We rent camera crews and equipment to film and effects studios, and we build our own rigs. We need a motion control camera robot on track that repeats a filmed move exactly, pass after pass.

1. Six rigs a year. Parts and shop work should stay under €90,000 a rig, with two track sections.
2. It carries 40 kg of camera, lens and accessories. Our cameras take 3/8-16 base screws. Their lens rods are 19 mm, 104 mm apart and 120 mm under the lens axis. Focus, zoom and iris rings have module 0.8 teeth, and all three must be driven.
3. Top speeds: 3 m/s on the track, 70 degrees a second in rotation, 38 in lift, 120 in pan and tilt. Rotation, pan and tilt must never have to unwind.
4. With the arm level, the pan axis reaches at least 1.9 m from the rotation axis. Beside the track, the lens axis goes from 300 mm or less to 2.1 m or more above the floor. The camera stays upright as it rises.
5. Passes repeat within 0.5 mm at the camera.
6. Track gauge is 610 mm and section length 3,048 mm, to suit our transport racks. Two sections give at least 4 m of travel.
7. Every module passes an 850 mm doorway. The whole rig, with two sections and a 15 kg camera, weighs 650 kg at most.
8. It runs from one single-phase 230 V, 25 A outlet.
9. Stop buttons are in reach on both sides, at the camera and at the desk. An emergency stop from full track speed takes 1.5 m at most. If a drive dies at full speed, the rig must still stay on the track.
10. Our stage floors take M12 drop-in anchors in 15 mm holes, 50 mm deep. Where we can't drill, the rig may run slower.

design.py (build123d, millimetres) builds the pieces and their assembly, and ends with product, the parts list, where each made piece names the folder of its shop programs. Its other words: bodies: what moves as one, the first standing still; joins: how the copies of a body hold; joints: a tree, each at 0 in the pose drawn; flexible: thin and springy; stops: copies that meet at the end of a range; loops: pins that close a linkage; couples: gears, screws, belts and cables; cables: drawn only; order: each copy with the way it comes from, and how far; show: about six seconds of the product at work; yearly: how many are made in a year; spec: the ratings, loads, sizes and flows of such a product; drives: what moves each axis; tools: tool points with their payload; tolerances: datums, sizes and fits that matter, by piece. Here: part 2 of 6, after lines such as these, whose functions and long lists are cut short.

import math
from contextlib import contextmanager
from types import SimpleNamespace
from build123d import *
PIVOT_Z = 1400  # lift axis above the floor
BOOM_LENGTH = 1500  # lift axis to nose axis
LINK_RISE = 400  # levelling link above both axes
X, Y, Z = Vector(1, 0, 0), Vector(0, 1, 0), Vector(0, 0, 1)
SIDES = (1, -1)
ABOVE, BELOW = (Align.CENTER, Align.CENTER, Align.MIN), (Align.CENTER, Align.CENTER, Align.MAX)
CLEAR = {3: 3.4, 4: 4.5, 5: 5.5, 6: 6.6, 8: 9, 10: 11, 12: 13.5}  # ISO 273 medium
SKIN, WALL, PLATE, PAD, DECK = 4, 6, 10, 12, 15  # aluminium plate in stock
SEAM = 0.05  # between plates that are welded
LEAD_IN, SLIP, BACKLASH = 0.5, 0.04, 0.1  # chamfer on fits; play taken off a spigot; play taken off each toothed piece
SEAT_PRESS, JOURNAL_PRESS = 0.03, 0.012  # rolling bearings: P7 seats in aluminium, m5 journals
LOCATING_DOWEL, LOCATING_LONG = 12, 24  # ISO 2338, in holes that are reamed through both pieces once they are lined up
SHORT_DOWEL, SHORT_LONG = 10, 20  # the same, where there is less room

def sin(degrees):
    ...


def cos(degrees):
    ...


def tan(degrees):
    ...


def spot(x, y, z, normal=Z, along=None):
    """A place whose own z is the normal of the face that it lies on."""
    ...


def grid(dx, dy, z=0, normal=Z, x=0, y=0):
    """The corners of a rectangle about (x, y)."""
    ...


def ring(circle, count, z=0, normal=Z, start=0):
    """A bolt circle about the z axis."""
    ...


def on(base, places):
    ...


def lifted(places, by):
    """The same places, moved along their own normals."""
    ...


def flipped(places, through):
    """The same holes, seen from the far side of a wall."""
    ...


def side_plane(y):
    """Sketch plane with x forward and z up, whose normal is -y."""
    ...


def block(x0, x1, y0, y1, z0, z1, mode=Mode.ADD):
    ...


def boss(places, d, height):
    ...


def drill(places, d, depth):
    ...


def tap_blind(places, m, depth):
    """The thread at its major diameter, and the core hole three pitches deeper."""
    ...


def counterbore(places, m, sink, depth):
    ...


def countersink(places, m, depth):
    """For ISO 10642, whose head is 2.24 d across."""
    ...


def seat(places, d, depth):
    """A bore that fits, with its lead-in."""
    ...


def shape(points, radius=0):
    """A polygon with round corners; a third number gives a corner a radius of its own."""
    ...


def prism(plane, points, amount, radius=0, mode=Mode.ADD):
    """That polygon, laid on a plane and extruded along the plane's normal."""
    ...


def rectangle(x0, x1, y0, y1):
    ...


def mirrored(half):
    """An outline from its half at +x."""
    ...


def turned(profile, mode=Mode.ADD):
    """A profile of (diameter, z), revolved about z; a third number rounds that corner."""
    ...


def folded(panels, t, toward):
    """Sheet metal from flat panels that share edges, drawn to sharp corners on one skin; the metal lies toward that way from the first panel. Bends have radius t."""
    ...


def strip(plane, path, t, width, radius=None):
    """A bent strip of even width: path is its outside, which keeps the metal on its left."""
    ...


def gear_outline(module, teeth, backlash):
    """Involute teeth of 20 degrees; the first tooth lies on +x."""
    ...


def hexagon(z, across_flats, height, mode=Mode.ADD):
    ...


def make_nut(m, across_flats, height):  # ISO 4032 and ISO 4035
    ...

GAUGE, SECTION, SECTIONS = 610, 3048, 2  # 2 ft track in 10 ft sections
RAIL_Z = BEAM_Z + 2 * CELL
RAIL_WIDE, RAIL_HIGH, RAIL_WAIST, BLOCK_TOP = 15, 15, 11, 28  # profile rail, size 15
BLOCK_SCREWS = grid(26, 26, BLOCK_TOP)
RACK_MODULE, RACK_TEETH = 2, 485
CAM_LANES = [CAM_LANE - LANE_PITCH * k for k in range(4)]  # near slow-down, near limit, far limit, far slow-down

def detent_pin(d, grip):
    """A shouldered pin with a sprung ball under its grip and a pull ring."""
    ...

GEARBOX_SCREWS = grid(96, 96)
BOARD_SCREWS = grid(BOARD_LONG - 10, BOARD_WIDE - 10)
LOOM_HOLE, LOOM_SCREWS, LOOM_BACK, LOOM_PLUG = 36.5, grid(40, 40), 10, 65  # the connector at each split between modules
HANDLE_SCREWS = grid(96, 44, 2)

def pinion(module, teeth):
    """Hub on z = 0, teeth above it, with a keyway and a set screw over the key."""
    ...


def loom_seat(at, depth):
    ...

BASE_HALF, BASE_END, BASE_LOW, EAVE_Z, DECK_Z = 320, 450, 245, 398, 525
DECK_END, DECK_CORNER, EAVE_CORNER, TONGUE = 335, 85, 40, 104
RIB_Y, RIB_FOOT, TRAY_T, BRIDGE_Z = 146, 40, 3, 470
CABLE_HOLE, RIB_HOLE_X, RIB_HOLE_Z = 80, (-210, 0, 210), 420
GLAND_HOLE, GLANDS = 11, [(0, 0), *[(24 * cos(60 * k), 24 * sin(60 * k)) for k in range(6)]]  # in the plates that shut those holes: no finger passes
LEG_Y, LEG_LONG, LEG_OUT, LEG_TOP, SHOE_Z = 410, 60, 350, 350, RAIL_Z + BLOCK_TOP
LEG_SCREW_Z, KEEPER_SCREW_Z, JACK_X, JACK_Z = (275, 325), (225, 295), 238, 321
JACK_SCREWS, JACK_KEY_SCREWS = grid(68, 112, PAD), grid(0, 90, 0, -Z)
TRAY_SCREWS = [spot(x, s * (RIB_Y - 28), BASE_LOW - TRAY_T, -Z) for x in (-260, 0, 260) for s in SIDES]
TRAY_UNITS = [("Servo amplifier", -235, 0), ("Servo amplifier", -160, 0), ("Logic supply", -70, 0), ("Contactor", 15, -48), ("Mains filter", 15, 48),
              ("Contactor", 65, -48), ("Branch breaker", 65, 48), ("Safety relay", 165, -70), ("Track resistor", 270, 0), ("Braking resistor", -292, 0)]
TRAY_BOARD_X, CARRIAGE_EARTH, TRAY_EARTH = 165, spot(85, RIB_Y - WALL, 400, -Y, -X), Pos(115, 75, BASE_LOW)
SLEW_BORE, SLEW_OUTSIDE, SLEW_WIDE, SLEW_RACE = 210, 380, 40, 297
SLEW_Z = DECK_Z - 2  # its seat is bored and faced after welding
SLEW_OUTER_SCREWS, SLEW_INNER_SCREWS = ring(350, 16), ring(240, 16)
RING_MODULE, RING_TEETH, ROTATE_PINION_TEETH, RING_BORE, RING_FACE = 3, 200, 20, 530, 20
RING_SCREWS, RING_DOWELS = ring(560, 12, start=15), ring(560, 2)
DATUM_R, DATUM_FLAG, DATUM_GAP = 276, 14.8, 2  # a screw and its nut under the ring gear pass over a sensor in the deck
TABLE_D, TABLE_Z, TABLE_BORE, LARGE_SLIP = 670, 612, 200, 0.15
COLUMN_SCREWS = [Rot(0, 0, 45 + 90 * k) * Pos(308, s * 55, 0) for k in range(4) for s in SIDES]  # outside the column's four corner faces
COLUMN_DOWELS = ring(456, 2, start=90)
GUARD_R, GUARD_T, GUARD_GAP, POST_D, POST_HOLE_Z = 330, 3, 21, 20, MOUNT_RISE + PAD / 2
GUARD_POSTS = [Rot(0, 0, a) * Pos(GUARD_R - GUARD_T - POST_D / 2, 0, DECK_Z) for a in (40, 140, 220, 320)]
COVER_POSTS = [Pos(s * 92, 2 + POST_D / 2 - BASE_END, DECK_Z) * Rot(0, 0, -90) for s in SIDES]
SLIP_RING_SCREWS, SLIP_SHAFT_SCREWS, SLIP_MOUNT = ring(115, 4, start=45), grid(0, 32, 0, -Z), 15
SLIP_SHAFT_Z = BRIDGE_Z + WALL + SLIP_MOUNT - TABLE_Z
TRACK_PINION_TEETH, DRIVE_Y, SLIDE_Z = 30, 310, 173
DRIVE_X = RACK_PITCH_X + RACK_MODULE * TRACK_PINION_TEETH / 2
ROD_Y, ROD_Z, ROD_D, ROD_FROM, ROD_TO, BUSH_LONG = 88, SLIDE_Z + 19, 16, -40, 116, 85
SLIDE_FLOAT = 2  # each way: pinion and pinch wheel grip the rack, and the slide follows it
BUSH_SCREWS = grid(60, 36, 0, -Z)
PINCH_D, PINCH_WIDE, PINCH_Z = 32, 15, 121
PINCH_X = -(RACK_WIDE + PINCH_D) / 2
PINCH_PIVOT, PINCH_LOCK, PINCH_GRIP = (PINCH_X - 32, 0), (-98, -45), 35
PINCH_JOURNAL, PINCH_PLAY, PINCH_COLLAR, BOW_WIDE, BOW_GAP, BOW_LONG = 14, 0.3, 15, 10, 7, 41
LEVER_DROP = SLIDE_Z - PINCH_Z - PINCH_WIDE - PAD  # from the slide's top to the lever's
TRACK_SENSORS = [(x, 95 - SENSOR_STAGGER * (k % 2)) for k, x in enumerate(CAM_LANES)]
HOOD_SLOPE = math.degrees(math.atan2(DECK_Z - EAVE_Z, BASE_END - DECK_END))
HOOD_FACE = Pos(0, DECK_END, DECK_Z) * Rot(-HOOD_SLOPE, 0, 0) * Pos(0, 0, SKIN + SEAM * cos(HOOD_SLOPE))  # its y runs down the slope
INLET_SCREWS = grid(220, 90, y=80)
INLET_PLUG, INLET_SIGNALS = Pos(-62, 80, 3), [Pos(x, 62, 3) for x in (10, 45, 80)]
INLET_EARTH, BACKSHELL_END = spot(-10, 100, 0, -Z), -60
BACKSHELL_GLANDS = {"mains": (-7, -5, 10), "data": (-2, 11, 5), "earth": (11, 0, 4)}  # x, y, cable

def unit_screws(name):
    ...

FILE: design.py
def hood():
    """The slope at +y and its two corner facets."""
    top, eave = DECK_Z + SEAM, EAVE_Z + SEAM
    crease = lambda s: [(s * (BASE_HALF - DECK_CORNER), DECK_END, top), (s * (BASE_HALF - EAVE_CORNER), BASE_END, eave)]
    facet = lambda s: [*crease(s), (s * BASE_HALF, BASE_END - EAVE_CORNER, eave), (s * BASE_HALF, DECK_END - DECK_CORNER, top)]
    folded([[*crease(1), *crease(-1)[::-1]], facet(1), facet(-1)], SKIN, Z)


def make_drive_hood():
    with BuildPart() as cover:
        hood()
        prism(Plane(HOOD_FACE).offset(1), rectangle(-TONGUE - 1, TONGUE + 1, -20, 110), -SKIN - 2, 4, Mode.SUBTRACT)
    return cover.part


def make_inlet_hood():
    with BuildPart() as cover:
        hood()
        prism(Plane(HOOD_FACE).offset(1), rectangle(-98, 98, 40, 120), -SKIN - 2, 8, Mode.SUBTRACT)
        drill(lifted(on(HOOD_FACE, INLET_SCREWS), 1), 4, SKIN + 2)
    return cover.part


def make_inlet_panel():
    with BuildPart() as panel:
        prism(Plane.XY, rectangle(-120, 120, 25, 135), 3, 6)
        drill(lifted(INLET_SCREWS, 3), CLEAR[4], 3)
        drill([INLET_PLUG], 40.5, 3)
        drill(on(INLET_PLUG, grid(40, 40)), CLEAR[4], 3)
        drill(INLET_SIGNALS, 12.2, 3)
        drill([INLET_EARTH], CLEAR[5], 3)
    return panel.part


def make_umbilical_socket():
    with BuildPart() as socket:
        prism(Plane.XY, rectangle(-26, 26, -26, 26), 3, 5)
        turned([(0, -22), (40, -22), (40, 14), (46, 14), (46, 36), (38, 36), (38, 60), (28, 75), (0, 75)])
        drill(grid(40, 40, 3), CLEAR[4], 3)
    return socket.part


def make_inlet_backshell():
    """Screwed onto the inlet's back, it shuts in the terminals, which stay live after a stop."""
    with BuildPart() as shell:
        turned([(0, BACKSHELL_END), (42, BACKSHELL_END), (46, BACKSHELL_END + 2), (46, -10), (40, -10), (40, BACKSHELL_END + 4), (0, BACKSHELL_END + 4)])
        for x, y, d in BACKSHELL_GLANDS.values():
            drill([spot(x, y, BACKSHELL_END, -Z)], d + 0.2, 4)
    return shell.part


def make_panel_socket(keys):
    """M12, IEC 61076-2-101; its keys, at those angles, refuse a plug of another coding."""
    with BuildPart() as socket:
        turned([(0, -14), (12, -14), (12, 0), (18, 0), (18, 4), (15, 4), (15, 16), (9, 16), (9, 8), (0, 8)])
        with Locations(*[Rot(0, 0, angle) * Pos(4.5, 0, 8) for angle in keys]):
            Box(2, 1.2, 6, align=ABOVE)
    return socket.part


def make_panel_nut():
    with BuildPart() as nut:
        hexagon(0, 15, 2.5)
        drill([Pos(0, 0, 2.5)], 12, 2.5)
    return nut.part


NETWORK_SOCKET = "circular connector M12 B, 5 pins, panel, rear nut, 60 V, 4 A"
STOP_SOCKET = "circular connector M12 A, 8 pins, panel, rear nut, 30 V, 2 A"  # two stop channels out and back, the reset out and back, and its lamp
CAMERA_SIGNAL_SOCKET = "circular connector M12 D, 4 pins, panel, rear nut, 250 V, 4 A"


def make_drive_box():
    """Stands on the hood, round the deck's tongue and the rotate gearbox."""
    x, front = TONGUE + 1.5 + SKIN, BASE_END + SKIN
    back = DECK_END + (SKIN + 2 * SEAM) / sin(HOOD_SLOPE)
    low = DECK_Z - (front - 2 * SKIN - back) * tan(HOOD_SLOPE)
    wing = lambda s: [(s * x, front, low), (s * x, front, DECK_Z), (s * x, back + 4, DECK_Z), (s * x, back + 4, DECK_Z - 4 * tan(HOOD_SLOPE))]
    with BuildPart() as box:
        folded([[*wing(1)[:2], *wing(-1)[1::-1]], wing(1), wing(-1)], SKIN, -Y)
    return box.part


def make_carriage_rib():
    half = BASE_HALF - WALL
    with BuildPart() as rib:
        strip(Plane.YZ.offset(-half), [(RIB_Y - RIB_FOOT - 6, BASE_LOW), (RIB_Y, BASE_LOW), (RIB_Y, DECK_Z - DECK)], WALL, 2 * half, 1.5 * WALL)
        drill([spot(x, RIB_Y, RIB_HOLE_Z, Y) for x in RIB_HOLE_X], CABLE_HOLE, WALL)
        drill([at * Pos(0, 0, -TRAY_T) for at in TRAY_SCREWS if at.position.Y > 0], 5, WALL)
        drill([CARRIAGE_EARTH], 5, WALL)
    return rib.part


def make_entry_plate():
    with BuildPart() as plate:
        turned([(0, 2), (CABLE_HOLE + 6, 2), (CABLE_HOLE + 6, 0), (CABLE_HOLE, 0), (CABLE_HOLE, -WALL), (CABLE_HOLE + 2, -WALL), (CABLE_HOLE - 1, -WALL - 3), (CABLE_HOLE - 6, -WALL - 3), (CABLE_HOLE - 6, -2), (0, -2)])
        drill([Pos(x, y, 2) for x, y in GLANDS], GLAND_HOLE, 4)
    return plate.part


def make_slip_ring_bridge():
    with BuildPart() as bridge:
        prism(Plane.XY, rectangle(-30, 30, WALL - RIB_Y, RIB_Y - WALL), WALL)
        prism(Plane.XY, rectangle(-19, 19, -7.5, 7.5), WALL, 6, Mode.SUBTRACT)
        drill(flipped(SLIP_SHAFT_SCREWS, WALL), CLEAR[4], WALL)
    return bridge.part


def make_slide_hanger(out):
    """The rods' holes are drilled after welding, in a jig that stands on the carriage's lower edges; countersunk screws centre the rods in them."""
    end = BASE_END - PLATE
    with BuildPart() as hanger:
        prism(Plane.YZ, [(RIB_Y, BASE_LOW + 20), (DRIVE_Y - ROD_Y - 20, SLIDE_Z + 3), (end - 15, SLIDE_Z + 3), (end, BASE_LOW), (end, 360), (RIB_Y, 360)], PAD)
        prism(Plane.YZ, rectangle(DRIVE_Y - 90, DRIVE_Y + 80, 235, 325), PAD, 20, Mode.SUBTRACT)
        countersink([spot(PAD * (out > 0), DRIVE_Y + s * ROD_Y, ROD_Z, X * out) for s in SIDES], 8, PAD)
    return hanger.part


def make_guard_post():
    with BuildPart() as post:
        boss([Pos(0, 0, 0)], POST_D, 38)
        drill([spot(POST_D / 2, 0, POST_HOLE_Z, X)], 6, POST_D)
    return post.part


def make_ring_guard():
    """Open toward -y, where the pinion meets the ring gear."""
    with BuildPart() as guard:
        section = Plane.XZ * shape(rectangle(GUARD_R - GUARD_T, GUARD_R, DECK_Z + 2, TABLE_Z - DECK - 2))
        revolve(Rot(0, 0, GUARD_GAP - 90) * section, Axis.Z, 360 - 2 * GUARD_GAP)
        drill([at * spot(POST_D / 2 + GUARD_T, 0, POST_HOLE_Z, X) for at in GUARD_POSTS], CLEAR[6], 2 * GUARD_T)
    return guard.part


def make_pinion_cover():
    x, y, low, top, back, relief = 122, -BASE_END, DECK_Z + 4, TABLE_Z - 6, -318, 5
    front = [(x, y, low), (x, y, top - relief), (x - relief, y, top - relief), (x - relief, y, top)]
    front += [(-a, b, c) for a, b, c in reversed(front)]
    wing = lambda s: [(s * x, y, low), (s * x, y, top - relief), (s * x, back, top - relief), (s * x, back, low)]
    with BuildPart() as cover:
        folded([front, wing(1), wing(-1), [front[3], front[4], (relief - x, back, top), (x - relief, back, top)]], 2, Y)
        drill([Pos(0, 0, top)], TABLE_D + 6, 2)
        drill([at * spot(POST_D / 2 + 2, 0, POST_HOLE_Z, X) for at in COVER_POSTS], CLEAR[6], 2)
    return cover.part


def make_equipment_tray():
    """The floor of the 230 V compartment: it laps under both sides and both ribs, and its vents are 7 wide."""
    with BuildPart() as tray:
        prism(Plane.XY.offset(BASE_LOW), rectangle(1 - BASE_HALF, BASE_HALF - 1, 10 - RIB_Y, RIB_Y - 10), -TRAY_T, 4)
        drill([*TRAY_SCREWS, TRAY_EARTH], CLEAR[5], TRAY_T)
        for name, x, y in TRAY_UNITS:
            m, holes = unit_screws(name)
            drill(on(Pos(x, y, BASE_LOW - TRAY_T), holes), CLEAR[m], TRAY_T)
        drill(on(Pos(TRAY_BOARD_X, 0, BASE_LOW), BOARD_SCREWS), CLEAR[3], TRAY_T)
        for k in range(-3, 4):  # air inlet
            prism(Plane.XY.offset(BASE_LOW), rectangle(-201, -194, 24 * k - 9, 24 * k + 9), -TRAY_T, 3, Mode.SUBTRACT)
    return tray.part


SHOE_SCREWS = [spot((BASE_HALF + LEG_OUT - GAUGE) / 2, s * 18, 0, -Z) for s in SIDES]


def make_block_shoe():
    """Lies on a rail block, with x pointing away from the track."""
    with BuildPart() as shoe:
        prism(Plane.XY, rectangle(-22, LEG_OUT - GAUGE / 2, -LEG_LONG / 2, LEG_LONG / 2), PAD, 2)
        countersink(lifted(BLOCK_SCREWS, PAD - BLOCK_TOP), 4, PAD)
        drill(SHOE_SCREWS, CLEAR[8], PAD)
    return shoe.part


def make_corner_leg():
    """The carriage's side stands on its ledge."""
    face, out, low = BASE_HALF - GAUGE / 2, LEG_OUT - GAUGE / 2, SHOE_Z + PAD
    with BuildPart() as leg:
        prism(side_plane(LEG_LONG / 2), [(-15, low), (out, low), (out, LEG_TOP), (face, LEG_TOP), (face, BASE_LOW), (-15, BASE_LOW)], LEG_LONG)
        tap_blind(on(Pos(0, 0, low), SHOE_SCREWS), 8, 16)
        tap_blind([spot(face, 0, z, -X) for z in LEG_SCREW_Z], 10, 18)
        tap_blind([spot(out, 0, z, X) for z in KEEPER_SCREW_Z], 4, 9)
    return leg.part


def make_keeper_plate():
    with BuildPart() as keeper:
        prism(Plane.YZ.offset(LEG_OUT - GAUGE / 2), rectangle(-27, 27, RAIL_Z + 20, 308), 3, 3)
        countersink([spot(LEG_OUT - GAUGE / 2 + 3, 0, z, X) for z in KEEPER_SCREW_Z], 4, 3)
    return keeper.part


def make_jack_mount():
    with BuildPart() as mount:
        prism(Plane.XY, rectangle(-50, 50, -74, 74), PAD, 8)
        drill(JACK_SCREWS, CLEAR[10], PAD)
        countersink(JACK_KEY_SCREWS, 6, PAD)
    return mount.part


def make_jack_key():
    """The jacking wheel unit slides onto it."""
    with BuildPart() as key:
        block(-10, 10, -71, 71, PAD, PAD + 16)
        tap_blind(lifted(JACK_KEY_SCREWS, -PAD), 6, 10)
    return key.part


def make_slewing_outer_ring():
    with BuildPart() as outer:
        turned(rectangle(SLEW_RACE + 0.1, SLEW_OUTSIDE, 0, SLEW_WIDE))
        drill(lifted(SLEW_OUTER_SCREWS, SLEW_WIDE), 14, SLEW_WIDE)
        drill(lifted(SLEW_OUTER_SCREWS, SLEW_WIDE), 20, 13)
    return outer.part


def make_slewing_inner_ring():
    with BuildPart() as inner:
        turned(rectangle(SLEW_BORE, SLEW_RACE, 0, SLEW_WIDE))
        drill(lifted(SLEW_INNER_SCREWS, SLEW_WIDE), 12, SLEW_WIDE)
    return inner.part


def make_table_hub():
    low, seat_z, top = SLEW_Z + SLEW_WIDE - TABLE_Z, -DECK, 0
    below, above = SLEW_BORE - LARGE_SLIP, TABLE_BORE - LARGE_SLIP
    with BuildPart() as hub:
        turned([(186, low - 6), (below - 2, low - 6), (below, low - 5), (below, low), (274, low), (274, seat_z), (above, seat_z), (above, -1), (above - 2, top), (100, top), (100, -10), (186, -10)])
        drill(lifted(SLEW_INNER_SCREWS, seat_z), CLEAR[12], seat_z - low)
        drill(SLIP_RING_SCREWS, 5, 10)
    return hub.part


def make_turntable():
    with BuildPart() as table:
        boss([spot(0, 0, 0, -Z)], TABLE_D, DECK)
        seat([Pos(0, 0, 0)], TABLE_BORE, DECK)
        drill(SLEW_INNER_SCREWS, CLEAR[12], DECK)
        countersink(RING_SCREWS, 8, DECK)
        drill(COLUMN_SCREWS, 10, DECK)
        drill([*RING_DOWELS, *COLUMN_DOWELS], LOCATING_DOWEL, DECK)
        drill(SLEW_OUTER_SCREWS[::8], 22, DECK)  # a key reaches the outer ring's screws as the table is turned
    return table.part


def make_ring_gear():
    with BuildPart() as gear:
        extrude(gear_outline(RING_MODULE, RING_TEETH, BACKLASH), amount=RING_FACE, dir=Z)
        drill([Pos(0, 0, RING_FACE)], RING_BORE, RING_FACE)
        drill(lifted([*RING_SCREWS, Pos(0, DATUM_R, 0)], RING_FACE), 8, RING_FACE)
        drill(lifted(RING_DOWELS, RING_FACE), LOCATING_DOWEL, RING_FACE)
    return gear.part


def make_rotate_pinion():
    with BuildPart() as gear:
        pinion(RING_MODULE, ROTATE_PINION_TEETH)
    return gear.part


def make_track_pinion():
    with BuildPart() as gear:
        pinion(RACK_MODULE, TRACK_PINION_TEETH)
    return gear.part


def make_slip_ring_housing():
    with BuildPart() as housing:
        turned([(40.1, -112), (99, -112), (99, 0), (130, 0), (130, 6), (0, 6), (0, -12), (40.1, -12)])
        drill(lifted(SLIP_RING_SCREWS, 6), CLEAR[5], 6)
        loom_seat(Pos(0, 0, 6), LOOM_BACK + 1)
    return housing.part


def make_slip_ring_shaft():
    with BuildPart() as shaft:
        turned(rectangle(0, 40, SLIP_SHAFT_Z, -12.1))
        drill(on(Pos(0, 0, SLIP_SHAFT_Z), SLIP_SHAFT_SCREWS), 4, 12)
    return shaft.part


def make_slip_ring_mount():
    """Keeps the shaft from turning, and gives where the welded bridge is out of line."""
    with BuildPart() as mount:
        turned([(0, -10), (4, -10), (4, 0), (15, 0), (15, SLIP_MOUNT), (0, SLIP_MOUNT)])
        drill([Pos(0, 0, SLIP_MOUNT)], 4, 5)
    return mount.part


BUSH_PLACES = [Pos(ROD_FROM + SLIDE_FLOAT + BUSH_LONG / 2, s * ROD_Y, 0) for s in SIDES]


def make_motor_slide():
    with BuildPart() as slide:
        prism(Plane.XY, rectangle(CAM_LANES[-1] - 14, DRIVE_X + 62, -ROD_Y - 30, ROD_Y + 30), -PAD, 12)
        seat([Pos(DRIVE_X, 0, 0)], 80, PAD)
        drill([*on(Pos(DRIVE_X, 0, 0), GEARBOX_SCREWS), Pos(*PINCH_PIVOT)], 8, PAD)
        drill([at * Pos(hole.position) for at in BUSH_PLACES for hole in BUSH_SCREWS], CLEAR[5], PAD)
        drill([Pos(*PINCH_LOCK)], 9.5, PAD)
        drill([Pos(PINCH_X, 0)], 14, PAD)  # clears the roller's stud
        drill([Pos(*at) for at in TRACK_SENSORS], 12.2, PAD)
    return slide.part


def make_slide_bearing():
    with BuildPart() as bush:
        prism(Plane.YZ.offset(-BUSH_LONG / 2), mirrored([(25, 0), (25, 30), (16, 38)]), BUSH_LONG)
        drill([spot(BUSH_LONG / 2, 0, ROD_Z - SLIDE_Z, X)], ROD_D + 0.02, BUSH_LONG)
        drill(BUSH_SCREWS, 5, 10)
    return bush.part


def make_slide_rod():
    with BuildPart() as rod:
        boss([Pos(0, 0, 0)], ROD_D, ROD_TO - ROD_FROM)
        tap_blind([Pos(0, 0, ROD_TO - ROD_FROM), spot(0, 0, 0, -Z)], 8, 16)
    return rod.part


def make_clamp_collar(bore, outside, wide):
    with BuildPart() as collar:
        turned(rectangle(bore, outside, 0, wide))
        block(0, outside / 2, -0.8, 0.8, 0, wide, Mode.SUBTRACT)
    return collar.part


def make_pinch_lever():
    """Shut, it stands on dead centre, and the pin only keeps it there. Between pivot and wheel it is a bow of 1,700 N a mm: the wheel's eccentric
    is set to close the bow by 0.7, which draws the pinion into the rack, flank on flank, with 1,190 N. The drive's peak parts them with 820 N, its brake with 848."""
    pivot, (lock_x, lock_y) = PINCH_PIVOT[0], PINCH_LOCK
    near, far = ((PINCH_X + pivot + s * BOW_GAP) / 2 for s in SIDES)
    slot, back = BOW_LONG + BOW_GAP / 2, BOW_LONG + BOW_GAP / 2 + BOW_WIDE
    with BuildPart() as lever:
        prism(Plane.XY, [(PINCH_X + 13, -13), (PINCH_X + 13, 14), (near + BOW_WIDE, 14), (near + BOW_WIDE, back, 13), (far - BOW_WIDE, back, 13), (far - BOW_WIDE, 14),
                         (pivot - 12, 14), (lock_x - 18, lock_y + 2, 8), (lock_x + 2, lock_y - 18, 8), (pivot + 4, -13), (far, -13), (far, slot, 3.4), (near, slot, 3.4), (near, -13)], -PAD, 4)
        drill([Pos(*PINCH_PIVOT)], PINCH_JOURNAL, PAD)
        drill([Pos(PINCH_X, 0)], PINCH_COLLAR, PAD)
        drill([Pos(lock_x, lock_y)], 8.2, PAD)
        with Locations(spot(lock_x, lock_y, -PAD, -Z)):
            Cone(4, 6, 2, align=BELOW, mode=Mode.SUBTRACT)  # the pin's ball springs out here
    return lever.part


def make_pinch_spacer():
    """The screw clamps it, and the lever swings on its journal, which is the longer of the two."""
    fit, end = PINCH_JOURNAL - SLIP, -LEVER_DROP - PAD - PINCH_PLAY
    with BuildPart() as spacer:
        turned([(8.5, end), (fit - 1, end), (fit, end + LEAD_IN), (fit, -LEVER_DROP), (22, -LEVER_DROP), (22, -PAD), (8.5, -PAD)])
    return spacer.part


PINCH_ROLLER = "cam follower 32 x 14, needle bearing, stud M12 x 1.5 with eccentric collar 15, throw 1"


def make_pinch_stud():
    with BuildPart() as pin:
        turned([(0, 0), (23, 0), (23, 0.45), (18, 0.45), (18, PINCH_WIDE - 0.45), (23, PINCH_WIDE - 0.45), (23, PINCH_WIDE), (PINCH_COLLAR - 0.02, PINCH_WIDE), (PINCH_COLLAR - 0.02, 26), (12, 26), (12, 40), (0, 40)])
    return pin.part


def make_pinch_wheel():
    with BuildPart() as wheel:
        turned(rectangle(18.06, PINCH_D, 0.5, PINCH_WIDE - 0.5))
    return wheel.part


def make_pinch_nut():
    return make_nut(12, 19, 10)


def make_pinch_pin():
    with BuildPart() as pin:
        detent_pin(8, PINCH_GRIP)
    return pin.part


# ================================================================ column: x forward under the boom, y to its left, z from the floor
FLAT, FACE = 270, 135  # half the octagon across flats; half a main face
SHOULDER_Z, COLUMN_TOP, TOP_HALF = 1170, 1275, 137.5
CHEEK_IN, CHEEK_T, CHEEK_Z, CORBEL_OUT = 235, 45, COLUMN_TOP + PAD, 300
CHEEK_LAND, LAND_IN = 1, CHEEK_IN - 5  # both lands are milled in one set-up after welding
CHEEK_TOE, CHEEK_DOWELS = 13, grid(250, 0, y=CHEEK_IN + CHEEK_T / 2 - 2)  # toes beside a cheek, where its dowels are reamed and driven from above
CHEEK_SCREW_X, CHEEK_SCREW_Y, CORBEL_SCREW_X, CORBEL_SCREW_Z = (-88, -40, 40, 88), 250, (-90, 90), 1250
DOOR_Z, DOOR_OPENING, DOOR_T = 915, (85, 190), 3
DOOR_SCREWS = [Pos(s * 98, y, DOOR_T) for s in SIDES for y in (-190, -63, 63, 190)]
DOOR_UNITS = {"Front door": [("Head supply", 0, 0)], "Rear door": [("Servo amplifier", 0, -85), ("Braking resistor", -58, -85)]}
DOOR_BOARD_Y, DOOR_GROMMET = 95, Pos(55, -160, DOOR_T)
COLUMN_SOCKET_X, COLUMN_SOCKET_Z = 70, 720  # on two corner faces, clear of the gussets and the tail's swing
DOOR_EARTH, DOOR_HOLE = spot(-74, 20, 0, -Z, Y), 36
STOP_Z, COLUMN_HANDLE_Z, COLUMN_CLIP_X, COLUMN_CLIP_Z = 1125, 1090, 20, 865
BALL_WIDE = 21  # rod end M16, on a shoulder screw ISO 7379:
LINK_PIN_D = 16  # shoulder diameter, h8
LINK_PIN_L = 40  # shoulder length, +0.25 / 0
LINK_PIN_M = 12  # thread, major diameter
LINK_PIN_PITCH = 1.75  # thread pitch
LINK_PIN_B = 18  # thread length below the shoulder, neck included
LINK_PIN_NECK = 9.57  # neck diameter between thread and shoulder
LINK_PIN_NECKW = 4  # neck length, without thread
LINK_PIN_RELIEF = 2  # grinding relief under the head, where the shoulder doesn't guide
LINK_PIN_HEAD = 24  # head diameter
LINK_PIN_K = 10  # head height
LINK_PIN_HEX = 8  # hexagon socket, across flats
LINK_PIN_SOCKET = 6.6  # socket depth
FORK_IN = BALL_WIDE / 2 + 0.1
LOOM_Y = -120
# lift actuator: its foot on the column, its nut under the boom, and the plane that it works in
FOOT_PIVOT, NUT_PIVOT, SCREW_Y = (415, 890), (555, 11), 295
TRUNNION_HIGH, TRUNNION_OUT, TRUNNION_LONG = 50, 222, 70
TRUNNION_SCREWS = grid(104, 44)
SHELF_Z, SHELF_END, SHELF_LAND, SEAT_STOCK = FOOT_PIVOT[1] - TRUNNION_HIGH, 483, FOOT_PIVOT[0] - 70, 1  # the land is faced after welding, parallel to the cheeks' lands
# Both gussets stand on the column's foot, as far apart as the corner face allows. At the screw's peak of 5.4 kN their welds carry 37 MPa at most.
GUSSETS, GUSSET_LAND = {"Inner": (138, PLATE, 272), "Outer": (217, DECK, 234)}, 2  # inner face, thickness, tip of the toe
SHELF_LOW, SHELF_Y = SHELF_Z + SEAT_STOCK - DECK, (GUSSETS["Inner"][0], sum(GUSSETS["Outer"][:2]))
COLUMN_EARTH = spot(150, 195, SHELF_Z - 3, Z, -Y)


def facet_place(k, z):
    """The middle of the octagon's face k, counted from the front; its own y is up."""
    return Rot(0, 0, 45 * k) * spot((FLAT + FACE) * cos(45) if k % 2 else FLAT, 0, z, X)


def make_column_shell():
    """The left half: a side face, two corner faces, and half of front and back."""
    wide, high = DOOR_OPENING
    upright = lambda x, y, top: [(x, y, TABLE_Z + PAD), (x, y, top)]
    corner = lambda s: [*upright(s * FACE, FLAT, COLUMN_TOP), *upright(s * FLAT, FACE, SHOULDER_Z)[::-1]]
    front = lambda s: [*upright(s * FLAT, FACE, SHOULDER_Z), *upright(s * FLAT, SEAM, SHOULDER_Z)[::-1]]
    with BuildPart() as shell:
        folded([[*upright(FACE, FLAT, COLUMN_TOP), *upright(-FACE, FLAT, COLUMN_TOP)[::-1]], corner(1), corner(-1), front(1), front(-1)], SKIN, -Y)
        for k in (0, 4):
            prism(Plane(facet_place(k, DOOR_Z)), rectangle(-wide, wide, -high, high), -SKIN, 12, Mode.SUBTRACT)
            drill(on(facet_place(k, DOOR_Z), lifted(DOOR_SCREWS, -DOOR_T)), 4, SKIN)
        drill([at for k in (1, 3) for at in on(facet_place(k, COLUMN_HANDLE_Z), lifted(HANDLE_SCREWS, -2))], 4, SKIN)
        drill([facet_place(2, STOP_Z)], 22.3, SKIN)
        drill([facet_place(3, COLUMN_CLIP_Z) * Pos(COLUMN_CLIP_X, 0, 0)], CLEAR[4], SKIN)
        drill([facet_place(1, COLUMN_SOCKET_Z) * Pos(COLUMN_SOCKET_X, 0, 0)], 12.2, SKIN)
        drill([spot(x, FLAT, CORBEL_SCREW_Z, Y) for x in CORBEL_SCREW_X], CLEAR[8], SKIN)
    return shell.part


def make_column_foot():
    """The shell stands on it; a lug for two screws stands out at each corner face, and furthest under the shelf's gussets."""
    plain, peaked = [(322, -75), (322, 75)], [(322, -75), (333, -20), (333, 20), (322, 75)]
    quarter = lambda lug: [Vector(FLAT + 2, FACE + 3), *[Vector(*at).rotate(Axis.Z, 45) for at in lug], Vector(FACE + 3, FLAT + 2)]
    outline = [tuple(at.rotate(Axis.Z, 90 * k))[:2] for k in range(4) for at in quarter(plain if k else peaked)]
    with BuildPart() as foot:
        prism(Plane.XY, outline, PAD, 6)
        drill([Pos(0, 0, PAD)], 410, PAD)
        drill(lifted(COLUMN_SCREWS, PAD), CLEAR[10], PAD)
        drill(lifted(COLUMN_DOWELS, PAD), LOCATING_DOWEL, PAD)
        drill([Pos(x, s * CHEEK_SCREW_Y, PAD) for x in CHEEK_SCREW_X for s in SIDES], 20, PAD)  # a straight driver reaches the cheeks' screws
    return foot.part


def make_column_top(land=CHEEK_LAND):
    with BuildPart() as top:
        prism(Plane.XY, rectangle(-TOP_HALF, TOP_HALF, -CORBEL_OUT, CORBEL_OUT), PAD, 3)
        drill([Pos(x, s * CHEEK_SCREW_Y, PAD) for x in CHEEK_SCREW_X for s in SIDES], CLEAR[10], PAD)
        drill(lifted([*CHEEK_DOWELS, *on(Rot(0, 0, 180), CHEEK_DOWELS)], PAD), LOCATING_DOWEL, PAD)
        loom_seat(Pos(0, LOOM_Y, PAD), PAD)
        for s in SIDES:
            block(-TOP_HALF, TOP_HALF, s * LAND_IN, s * CORBEL_OUT, PAD - land, PAD + 1, Mode.SUBTRACT)
    return top.part


def make_column_shoulder():
    rise, run = COLUMN_TOP - SHOULDER_Z, FLAT - TOP_HALF
    slope = Plane((FLAT, 0, SHOULDER_Z + SEAM), x_dir=Y, z_dir=(rise, 0, run))
    with BuildPart() as shoulder:
        prism(slope, mirrored([(FACE, 0), (FLAT - 2, math.hypot(rise, run) - 2 * SEAM)]), SKIN)
    return shoulder.part


def make_corbel():
    """Carries the column top's overhang under a cheek."""
    with BuildPart() as corbel:
        prism(Plane.YZ.offset(-FACE + 4), [(FLAT, 1200), (FLAT + 2, 1200), (CORBEL_OUT, 1238), (CORBEL_OUT, COLUMN_TOP), (FLAT, COLUMN_TOP)], 2 * FACE - 8)
        tap_blind([spot(x, FLAT, CORBEL_SCREW_Z, -Y) for x in CORBEL_SCREW_X], 8, 16)
    return corbel.part


def door(name):
    prism(Plane.XY, rectangle(-108, 108, -208, 208), DOOR_T, 8)
    countersink(DOOR_SCREWS, 4, DOOR_T)
    drill([DOOR_EARTH], CLEAR[5], DOOR_T)
    for unit, x, y in DOOR_UNITS[name]:
        countersink([Pos(x, y, DOOR_T) * Pos(at.position) for at in unit_screws(unit)[1]], 4, DOOR_T)


def make_front_door():
    with BuildPart() as panel:
        door("Front door")
        for y in (-165, -150, -135, 135, 150, 165):  # vents
            prism(Plane.XY, rectangle(-60, 60 if y > 0 else 25, y - 2.5, y + 2.5), DOOR_T, 2, Mode.SUBTRACT)
        drill([DOOR_GROMMET], DOOR_HOLE, DOOR_T)
    return panel.part


def make_grommet(hole, wall):
    with BuildPart() as grommet:
        turned([(hole - 6, 2), (hole + 6, 2), (hole + 6, 0), (hole, 0), (hole, -wall), (hole + 2, -wall), (hole - 1, -wall - 3), (hole - 6, -wall - 3)])
    return grommet.part


def make_rear_door():
    with BuildPart() as panel:
        door("Rear door")
        countersink(on(Pos(0, DOOR_BOARD_Y, DOOR_T), BOARD_SCREWS), 3, DOOR_T)
    return panel.part


def make_link_post():
    pin = PIVOT_Z + LINK_RISE
    with BuildPart() as post:
        prism(Plane.XZ, [(-100, CHEEK_Z), (100, CHEEK_Z), (8, pin), (-25, pin)], -PLATE)
        boss([spot(0, 0, pin, Y)], 52, PLATE)
        prism(Plane.XZ, [(-55, CHEEK_Z + 45), (55, CHEEK_Z + 45), (-6, pin - 110)], -PLATE, 12, Mode.SUBTRACT)
        drill([spot(0, PLATE, pin, Y)], LINK_PIN_D, PLATE)
    return post.part


def make_actuator_shelf(land=SEAT_STOCK):
    """Its wing runs out to the column's side face."""
    wall, (near, far), top = FLAT + FACE + SEAM, SHELF_Y, SHELF_LOW + DECK
    with BuildPart() as shelf:
        prism(Plane.XY.offset(top), [(wall - near, near), (SHELF_END, near, 5), (SHELF_END, far, 5), (FLAT, far, 50), (FACE + 10, FLAT - 1), (wall - FLAT + 5, FLAT - 5)], -DECK)
        block(SHELF_LAND, SHELF_END, near, far, top - land, top + 1, Mode.SUBTRACT)
        drill(on(Pos(FOOT_PIVOT[0], TRUNNION_OUT - TRUNNION_LONG / 2, top), TRUNNION_SCREWS), 8, DECK)
    return shelf.part


def shelf_gusset(name, bevelled):
    """Its root is bevelled to lie on the corner face, but for a land."""
    y, thick, toe = GUSSETS[name]
    wall, low = FLAT + FACE + SEAM, TABLE_Z + PAD
    root = wall - y - thick + GUSSET_LAND
    prism(side_plane(y), [(root, SHELF_LOW), (root, low), (toe, low), (SHELF_END - 4, SHELF_LOW - 30), (SHELF_END - 4, SHELF_LOW)], -thick)
    if bevelled:
        prism(Plane.XY.offset(low), [(root, y), (wall - y, y), (root, wall - root)], SHELF_LOW - low, mode=Mode.SUBTRACT)

def make_inner_shelf_gusset(bevelled=True):
    with BuildPart() as gusset:
        shelf_gusset("Inner", bevelled)
    return gusset.part


def make_outer_shelf_gusset(bevelled=True):
    with BuildPart() as gusset:
        shelf_gusset("Outer", bevelled)
    return gusset.part


def make_shelf_rib():
    """Backs the shelf, inside the column."""
    flat, face = FLAT - SKIN - SEAM, FACE - (SKIN + SEAM) * tan(22.5)
    with BuildPart() as rib:
        prism(Plane.XY.offset(SHELF_Z - 3), [(flat, 108), (flat, face, 6), (face, flat, 6), (20, flat), (20, flat - 45), (flat - 45, 108)], -WALL)
        drill([Pos(x, CHEEK_SCREW_Y, SHELF_Z - 3) for x in CHEEK_SCREW_X if x > 0], 20, WALL)  # for the driver of the cheek's screws
        drill([COLUMN_EARTH], 5, WALL)
    return rib.part


STOP_BUTTON = "mushroom emergency stop switch, 22 mm hole, twist release, two NC contacts, 24 V 3 A"


def make_stop_button():
    with BuildPart() as body:
        turned([(0, -47), (19, -47), (19, -13), (22, -13), (22, 0), (62, 0), (62, 2), (30, 4), (30, 11), (0, 11)])
    return body.part


def make_stop_button_head():
    with BuildPart() as head:
        turned([(0, 11), (18, 11), (18, 20), (40, 20), (40, 36), (0, 36)])
        fillet(head.edges().group_by(Axis.Z)[-1], 9)
    return head.part


def make_stop_button_nut():
    with BuildPart() as nut:
        turned(rectangle(22, 29, 0, 6))
    return nut.part


# ---------------------------------------------------------------- lift and nose pivots
# Their z points outward from the outer face of the plate that carries the bearing.
TAPER_BORE, TAPER_OUTSIDE, TAPER_WIDE, TAPER_CUP, TAPER_Z = 30, 62, 17.25, 14, -6
TAPER_BEARING = "tapered roller bearing, series 30206, cup and cone"
HOUSING_SPIGOT, HOUSING_FLANGE, LOBE, FORK_GAP, PIN_D = 76, 112, 62, 14, 40
HOUSING_SCREWS, PIN_SCREWS = ring(95, 6), ring(58, 6, start=30)
PIN_SEAT, PIN_JOURNAL, PIN_FLANGE, SHIM = FORK_GAP + CHEEK_T, TAPER_BORE + JOURNAL_PRESS, 76, 1
PIN_TOP = PIN_SEAT + SHIM + 10
ANVIL_WAY, GREASE_CAP, GREASE_CAP_WIDE, GREASE_CAP_PRESS = 44, 47, 7, 0.25  # the cap's seat and oversize are a shaft seal's, DIN 3760
HOUSING_BACK = -PAD - GREASE_CAP_WIDE


def make_bearing_housing():
    """Open at the back, where an anvil bears on the cone while the pin is drawn in."""
    spigot, cup = HOUSING_SPIGOT - SLIP, TAPER_OUTSIDE - SEAT_PRESS
    with BuildPart() as housing:
        turned([(ANVIL_WAY, HOUSING_BACK), (spigot - 1, HOUSING_BACK), (spigot, HOUSING_BACK + LEAD_IN), (spigot, 0), (HOUSING_FLANGE, 0), (HOUSING_FLANGE, 9.5), (HOUSING_FLANGE - 1, 10),
                (cup + 1, 10), (cup, 9.5), (cup, TAPER_Z), (50, TAPER_Z), (50, TAPER_Z - 3), (ANVIL_WAY, TAPER_Z - 3)])
        seat([spot(0, 0, HOUSING_BACK, -Z)], GREASE_CAP, GREASE_CAP_WIDE)
        countersink(lifted(HOUSING_SCREWS, 10), 6, 10)
    return housing.part


def make_grease_cap():
    """Shuts the housing's back, and turns the grease through the rollers."""
    outside, inside = GREASE_CAP + GREASE_CAP_PRESS, GREASE_CAP - 4
    with BuildPart() as cap:
        turned([(0, 0), (outside, 0), (outside, GREASE_CAP_WIDE - 1), (outside - 1, GREASE_CAP_WIDE), (inside, GREASE_CAP_WIDE), (inside, 1.5), (0, 1.5)])
    return cap.part


def make_pivot_seal():
    """Squeezed by a fifth between housing and fork."""
    with BuildPart() as seal:
        turned(rectangle(66, 78, 10, FORK_GAP + 1))
    return seal.part


def make_pivot_shim():
    """Cut from 0.5 to 1.5 sheet to suit the welded width: it sets the bearings' preload."""
    with BuildPart() as shim:
        turned(rectangle(PIN_D + 0.5, PIN_FLANGE, 0, SHIM))
        drill(lifted(PIN_SCREWS, SHIM), CLEAR[6], SHIM)
    return shim.part


def make_taper_bearing_cup():
    with BuildPart() as cup:
        turned([(49.4, 0), (TAPER_OUTSIDE, 0), (TAPER_OUTSIDE, TAPER_CUP), (56.3, TAPER_CUP)])
    return cup.part


def make_taper_bearing_cone():
    with BuildPart() as cone:
        turned([(TAPER_BORE, 1.25), (49.95, 1.25), (56.25, TAPER_CUP), (43, TAPER_CUP + 1), (43, TAPER_WIDE), (TAPER_BORE, TAPER_WIDE)])
    return cone.part


def make_pivot_pin():
    """Its shoulder preloads the bearing's cone; grease reaches the rollers through its bore."""
    shoulder, body, top = TAPER_Z + TAPER_WIDE, PIN_D - SLIP, PIN_TOP
    with BuildPart() as pin:
        turned([(0, TAPER_Z), (TAPER_BORE - 2, TAPER_Z), (PIN_JOURNAL, TAPER_Z + 1), (PIN_JOURNAL, shoulder), (body - 1, shoulder), (body, shoulder + LEAD_IN),
                (body, PIN_SEAT + SHIM), (PIN_FLANGE, PIN_SEAT + SHIM), (PIN_FLANGE, top - 1), (PIN_FLANGE - 2, top), (0, top)])
        countersink(lifted(PIN_SCREWS, top), 6, 10)
        drill([Pos(0, 0, top)], 6.8, top - TAPER_Z)
        drill([Pos(0, 0, top)], 8, 12)
    return pin.part


def make_grease_nipple():
    with BuildPart() as nipple:
        turned([(0, -6), (8, -6), (8, 0), (5, 4), (4.5, 6), (6.5, 8), (4, 10.5), (0, 10.5)])
        hexagon(0, 11, 3.5)
    return nipple.part


def pin_seat():
    """The bore and screws of a pivot pin, in a fork's cheek."""
    seat([Pos(0, 0, PIN_SEAT)], PIN_D, CHEEK_T)
    tap_blind(lifted(PIN_SCREWS, PIN_SEAT), 6, 12)


def make_cheek():
    low = CHEEK_Z - CHEEK_LAND - PIVOT_Z
    with BuildPart() as cheek:
        prism(Plane.XY.offset(FORK_GAP), mirrored([(TOP_HALF, low), (TOP_HALF, low + CHEEK_TOE), (112, low + CHEEK_TOE, 6.5), (112, -25, 10), (72, 72, 20)]), CHEEK_T)
        pin_seat()
        prism(Plane.XY.offset(FORK_GAP), rectangle(-92, 92, low + 32, -46), 30, 12, Mode.SUBTRACT)  # pocket
        tap_blind([spot(x, low, CHEEK_SCREW_Y - CHEEK_IN + FORK_GAP, -Y) for x in CHEEK_SCREW_X], 10, 20)
        drill([spot(at.position.X, low + CHEEK_TOE, at.position.Y - CHEEK_IN + FORK_GAP, Y) for at in CHEEK_DOWELS], LOCATING_DOWEL, CHEEK_TOE)
        prism(Plane.XY.offset(PIN_SEAT), rectangle(-85, 85, low + 14, low + 28), -3, 6.5, Mode.SUBTRACT)  # groove along its foot
    return cheek.part


# ================================================================ boom: x along it from the lift axis, y to its left, z up
BOOM_HALF, BOOM_LOW, BOOM_TOP, BOOM_REAR, KNEE, NOSE_LOW = 225, 62, 450, -35, 1095, -68
BOOM_IN, PRONG_IN, PRONG_END, SIDE_END = BOOM_HALF - SKIN, 168, 1440, 1460
CHIN = KNEE + BOOM_LOW - NOSE_LOW
PRONG_ROOT = KNEE - 100  # the prongs' inner walls reach into the box, between its floor and top
FLOOR_FROM, BULKHEADS, PLATES_END = 175, (335, NUT_PIVOT[0] - SKIN / 2, 820, PRONG_ROOT - SKIN), KNEE - 3  # the second bulkhead stands on the lift nut's pad
PORTAL_HALF, HORN_RADIUS, PIVOT_PLATE_END = 150, 50, FLOOR_FROM - 20
BOOM_HANDLES, BOOM_LOOM_Z = [(400, 175), (995, 175)], 150
BOOM_CLIPS, PRONG_CLIPS = [(110, 320), (110, 380)], [(1110, 325), (1320, 40)]
BULKHEAD_TAB = (100, 160)  # through the top, which goes on last and is welded to the tabs from outside
NOSE_COVER, NOSE_COVER_SCREWS = (1285, 125), ring(134, 4, start=45)
JOINT_SCREWS = [(s * 215, z) for s in SIDES for z in (90, 200, 310, 415)]
EAR = (165, 205, 470)  # from, to, top of the ears that the tail hooks onto
NOSE_BRACKET_Y = PRONG_IN + 2 + CHEEK_T / 2
NOSE_DOWEL_Z = (-54, 54)  # in the flange, above and below the lug: reamed and driven from the front
NOSE_BRACKET_SCREWS = [(s * 13, z) for s in SIDES for z in NOSE_DOWEL_Z]
NUT_PAD_SCREWS = on(Pos(NUT_PIVOT[0], TRUNNION_OUT - TRUNNION_LONG / 2, NUT_PIVOT[1] + TRUNNION_HIGH) * Rot(180, 0, 0), TRUNNION_SCREWS)


def nose_slope(x):
    return BOOM_TOP + KNEE - x


def boom_side():
    """Its outer face lies on y = 0 and the metal toward -y."""
    prism(Plane.XZ, [(BOOM_REAR, BOOM_LOW), (KNEE, BOOM_LOW), (CHIN, NOSE_LOW), (SIDE_END, NOSE_LOW, 4), (SIDE_END, nose_slope(SIDE_END), 4), (KNEE, BOOM_TOP), (BOOM_REAR, BOOM_TOP)], SKIN)
    drill([at for x, z in BOOM_HANDLES for at in on(spot(x, -2, z, Y), HANDLE_SCREWS)], 4, SKIN)


def make_boom_side_left():
    hatch = spot(NOSE_COVER[0], 0, NOSE_COVER[1], Y)
    with BuildPart() as side:
        boom_side()
        drill([hatch], 112, SKIN)
        drill(on(hatch, NOSE_COVER_SCREWS), 4, SKIN)
        drill([spot(x, 0, z, Y) for x, z in BOOM_CLIPS + PRONG_CLIPS], CLEAR[4], SKIN)
    return side.part


def make_boom_side_right():
    with BuildPart() as side:
        boom_side()
    return side.part


def make_nose_cover():
    with BuildPart() as cover:
        boss([Pos(0, 0, 0)], 152, 3)
        countersink(lifted(NOSE_COVER_SCREWS, 3), 4, 3)
    return cover.part


def make_boom_top():
    with BuildPart() as top:
        block(BOOM_REAR, PLATES_END, -BOOM_IN, BOOM_IN, BOOM_TOP - SKIN, BOOM_TOP)
        for x in BULKHEADS:
            for s in SIDES:
                block(x - 0.3, x + SKIN + 0.3, s * (BULKHEAD_TAB[0] - 0.3), s * (BULKHEAD_TAB[1] + 0.3), BOOM_TOP - SKIN, BOOM_TOP, Mode.SUBTRACT)
    return top.part


NUT_PAD = (NUT_PIVOT[0] - 70, NUT_PIVOT[0] + 70, TRUNNION_OUT - TRUNNION_LONG - 6)  # from, to, inner edge


def make_boom_floor():
    """Two horns run back to the flange and hold the pivot plates sideways; link post and loom swing between them."""
    opening = [(BOOM_REAR, -PORTAL_HALF), (FLOOR_FROM, -PORTAL_HALF, HORN_RADIUS), (FLOOR_FROM, PORTAL_HALF, HORN_RADIUS), (BOOM_REAR, PORTAL_HALF)]
    with BuildPart() as floor:
        block(PIVOT_PLATE_END, PLATES_END, -BOOM_IN, BOOM_IN, BOOM_LOW, BOOM_LOW + SKIN)
        block(BOOM_REAR, PIVOT_PLATE_END, PAD - BOOM_IN, BOOM_IN - PAD, BOOM_LOW, BOOM_LOW + SKIN)  # horns
        prism(Plane.XY.offset(BOOM_LOW), opening, SKIN, mode=Mode.SUBTRACT)
        block(*NUT_PAD, BOOM_IN, BOOM_LOW, BOOM_LOW + SKIN, Mode.SUBTRACT)
    return floor.part


def make_nut_pad(stock=0):
    """Let into the boom's floor, for the trunnion block of the lift nut. It stands proud, and is faced after welding, in the set-up that bores the pivot."""
    face = NUT_PIVOT[1] + TRUNNION_HIGH - stock
    with BuildPart() as pad:
        block(NUT_PAD[0] + SEAM, NUT_PAD[1] - SEAM, NUT_PAD[2] + SEAM, BOOM_IN, face, BOOM_LOW + PAD)
        drill(lifted(NUT_PAD_SCREWS, stock), 8, BOOM_LOW + PAD - face)
    return pad.part


def make_boom_bulkhead():
    with BuildPart() as web:
        prism(Plane.YZ, rectangle(-BOOM_IN, BOOM_IN, BOOM_LOW + SKIN, BOOM_TOP - SKIN), SKIN)
        for s in SIDES:
            block(0, SKIN, s * BULKHEAD_TAB[0], s * BULKHEAD_TAB[1], BOOM_TOP - SKIN, BOOM_TOP)
        block(0, SKIN, NUT_PAD[2], BOOM_IN, BOOM_LOW, BOOM_LOW + PAD, Mode.SUBTRACT)
        prism(Plane.YZ, rectangle(-48, 48, 235, BOOM_TOP - 14), SKIN, 25, Mode.SUBTRACT)  # the link swings in here
        drill([spot(SKIN, s * LOOM_Y, BOOM_LOOM_Z, X) for s in SIDES], CABLE_HOLE, SKIN)
    return web.part


def make_pivot_plate():
    """The flange's foot stands in its heel; above that it keeps clear of the tail's screws."""
    back, heel = BOOM_REAR + 10, BOOM_LOW + PAD
    with BuildPart() as plate:
        prism(Plane.XY, [(-LOBE, -LOBE, LOBE - 1), (LOBE * tan(22.5), -LOBE, LOBE - 1), (PIVOT_PLATE_END, BOOM_LOW), (PIVOT_PLATE_END, 180), (60, 330), (back, 330),
                         (back, heel, 6.5), (BOOM_REAR, heel), (BOOM_REAR, BOOM_LOW), (BOOM_REAR - PAD, BOOM_LOW), (-LOBE, 25, 30)], -PAD)
        drill([Pos(0, 0, 0)], HOUSING_SPIGOT, PAD)
        drill(HOUSING_SCREWS, 6, PAD)
    return plate.part


def joint_frame(top):
    """A portal that the link post swings through."""
    prism(Plane.YZ, mirrored([(PORTAL_HALF, 434, 25), (PORTAL_HALF, BOOM_LOW), (BOOM_HALF + 3, BOOM_LOW, 3), (BOOM_HALF + 3, top, 3)]), PAD)


def make_boom_flange():
    with BuildPart() as frame:
        joint_frame(BOOM_TOP)
        for s in SIDES:
            prism(Plane.YZ, [(s * EAR[0], BOOM_TOP), (s * EAR[1], BOOM_TOP), (s * EAR[1], EAR[2], 3), (s * EAR[0], EAR[2], 3)], PAD)
        drill([spot(PAD, y, z, X) for y, z in JOINT_SCREWS], 8, PAD)
    return frame.part


def make_prong_wall():
    with BuildPart() as wall:
        prism(Plane.XZ, [(PLATES_END, BOOM_LOW), (KNEE, BOOM_LOW), (CHIN, NOSE_LOW), (PRONG_END, NOSE_LOW), (PRONG_END, nose_slope(PRONG_END)), (KNEE, BOOM_TOP), (PLATES_END, BOOM_TOP)], -SKIN)
        block(PRONG_ROOT, PLATES_END, 0, SKIN, BOOM_LOW + SKIN, BOOM_TOP - SKIN)
    return wall.part


PRONG_WIDE = BOOM_IN - PRONG_IN - SKIN


def make_prong_top():
    with BuildPart() as top:
        strip(Plane.XZ, [(PRONG_END, nose_slope(PRONG_END)), (KNEE, BOOM_TOP)], SKIN, -PRONG_WIDE)
    return top.part


def make_prong_chin():
    with BuildPart() as chin:
        strip(Plane.XZ, [(PLATES_END, BOOM_LOW + KNEE - PLATES_END), (CHIN, NOSE_LOW), (PRONG_END, NOSE_LOW)], SKIN, -PRONG_WIDE)
    return chin.part


def make_prong_end():
    """Its y is measured from the middle of the nose bracket."""
    inner = PRONG_IN + SKIN - NOSE_BRACKET_Y
    with BuildPart() as end:
        block(PRONG_END - PAD, PRONG_END, inner, inner + PRONG_WIDE, NOSE_LOW + SKIN, nose_slope(PRONG_END) - 6)
        drill([spot(PRONG_END, y, z, X) for y, z in NOSE_BRACKET_SCREWS], 8, PAD)
        drill([spot(PRONG_END, 0, z, X) for z in NOSE_DOWEL_Z], SHORT_DOWEL, PAD)
    return end.part


def make_nose_bracket():
    back, lug = PRONG_END - BOOM_LENGTH, 40
    half = [(back, -64), (back + PAD, -64), (back + PAD, -lug, 6.5), (lug, -lug, lug - 0.5)]
    with BuildPart() as bracket:
        prism(Plane.XY.offset(FORK_GAP), [*half, *[(x, -y, *r) for x, y, *r in reversed(half)]], CHEEK_T)
        pin_seat()
        drill([spot(back + PAD, z, FORK_GAP + CHEEK_T / 2 + y, X) for y, z in NOSE_BRACKET_SCREWS], CLEAR[8], PAD)
        drill([spot(back + PAD, z, FORK_GAP + CHEEK_T / 2, X) for z in NOSE_DOWEL_Z], SHORT_DOWEL, PAD)
    return bracket.part


# ---------------------------------------------------------------- counterweight arm, in the boom's frame
TAIL_IN, TAIL_FRONT, TAIL_LOW, TAIL_TOP, TAIL_KNEE = 190.1, BOOM_REAR - 2 * PAD, 66, 440, -385
LEG_INNER, LEG_END = 311, 771  # across and along the sloping leg
LEG_OUTER = (TAIL_TOP - TAIL_KNEE) * cos(45)
TAIL_LEG = Plane((0, 0, 0), x_dir=(-1, 0, -1), z_dir=Y)  # its x runs down the leg, its y outward
WEIGHT_T, WEIGHT_LONG, WEIGHT_COUNT, WEIGHT_TOP, TIE_ROD = 36, 164, 10, 662, (725, 530)
WEIGHT_ROD, COLLAR_WIDE = 20, 15  # a collar takes up the room that the plates leave
STRAP_AT, STRAP_WIDE, STRAP_T = 450, 25, 1.5
SPARE_ROD = (2 * (LEG_END - PLATE - WEIGHT_LONG) - STRAP_T - TIE_ROD[0], TIE_ROD[1])  # for a second row of plates, turned over and stood on the first
HOOK_Y, HOOK_SCREW_X = (EAR[0] + EAR[1]) / 2 - 12, (-112, -82)
TAIL_WINDOWS = [[(-92, 320), (-92, 408), (-335, 408), (-247, 320)], [(-395, 372), (-395, 195), (-572, 195)], [(-118, 118), (-212, 212), (-342, 212), (-342, 118)],
                [(-80, 218), (-132, 218), (-80, 166)], [(-405, 88), (-455, 88), (-614, -71), (-614, -121)], [(-668, -186), (-832, -186), (-750, -268)],
                [(-722, 42), (-722, -124), (-888, -124)], [(-555, 142), (-603, 142), (-590, 168), (-555, 168)], [(-648, 78), (-648, 10), (-682, 44)]]
TAIL_HOLES = [(-328, 331), (-622, 95)]


def down_leg(along, across):
    """x and z of a point on the tail's leg."""
    return -(along + across) * cos(45), (across - along) * cos(45)


def make_tail_side():
    rods = [down_leg(*rod) for rod in (TIE_ROD, SPARE_ROD)]
    with BuildPart() as side:
        prism(Plane.XZ, [(TAIL_FRONT, TAIL_LOW), (TAIL_LOW - LEG_INNER / cos(45), TAIL_LOW, 10), (*down_leg(LEG_END, LEG_INNER), 3), (*down_leg(LEG_END, LEG_OUTER), 3),
                         (TAIL_KNEE, TAIL_TOP, 5), (TAIL_FRONT, TAIL_TOP)], -PAD)
        for window in TAIL_WINDOWS:
            prism(Plane.XZ, window, -PAD, 6, Mode.SUBTRACT)
        drill([spot(x, PAD, z, Y) for x, z in TAIL_HOLES], 26, PAD)
        drill([spot(x, PAD, z, Y) for x, z in rods], WEIGHT_ROD + 0.5, PAD)
    return side.part


def make_tail_flange():
    with BuildPart() as frame:
        joint_frame(BOOM_TOP)
        drill([spot(PAD, y, z, X) for y, z in JOINT_SCREWS], CLEAR[8], PAD)
    return frame.part


def cross_braces(plane, x0, x1, half, thick):
    """Four triangular windows that leave a frame and its two diagonals."""
    middle, bar = (x0 + x1) / 2, 24
    for s in SIDES:
        prism(plane, [(x0 + bar, s * half), (x1 - bar, s * half), (middle, s * bar)], thick, 8, Mode.SUBTRACT)
    for x, s in ((x0, -1), (x1, 1)):
        prism(plane, [(x, bar - half), (x, half - bar), (middle + s * bar, 0)], thick, 8, Mode.SUBTRACT)


def make_tail_top():
    plane = Plane.XY.offset(TAIL_TOP)
    with BuildPart() as top:
        prism(plane, rectangle(TAIL_KNEE, TAIL_FRONT, -TAIL_IN, TAIL_IN), -PLATE)
        cross_braces(plane, TAIL_KNEE + 30, TAIL_FRONT - 30, 150, -PLATE)
        drill([Pos(x, s * HOOK_Y, TAIL_TOP) for x in HOOK_SCREW_X for s in SIDES], 8, PLATE)
    return top.part


def make_tail_web():
    plane = Plane((TAIL_KNEE + 12, 0, 0), x_dir=Z, z_dir=X)
    with BuildPart() as web:
        prism(plane, rectangle(TAIL_LOW + 16, TAIL_TOP - PLATE, -TAIL_IN, TAIL_IN), PLATE)
        cross_braces(plane, TAIL_LOW + 48, TAIL_TOP - 42, 160, PLATE)
    return web.part


def make_tail_floor():
    with BuildPart() as floor:
        block(228, LEG_END - PLATE, LEG_INNER, LEG_INNER + PLATE, -TAIL_IN, TAIL_IN)
    return floor.part


def make_tail_end():
    with BuildPart() as end:
        block(LEG_END - PLATE, LEG_END, LEG_INNER, LEG_OUTER, -TAIL_IN, TAIL_IN)
    return end.part


def make_tail_hook():
    """Hangs the tail on the boom while its screws go in."""
    with BuildPart() as hook:
        block(-128, -12, -25, 25, TAIL_TOP, EAR[2] + 15)
        block(TAIL_FRONT - 0.5, 0, -25, 25, TAIL_TOP, BOOM_TOP + 1, Mode.SUBTRACT)
        block(BOOM_REAR - PAD - 0.3, BOOM_REAR + 0.3, -25, 25, TAIL_TOP, EAR[2], Mode.SUBTRACT)
        counterbore([Pos(x, 0, EAR[2] + 15) for x in HOOK_SCREW_X], 8, 15, 45)
    return hook.part
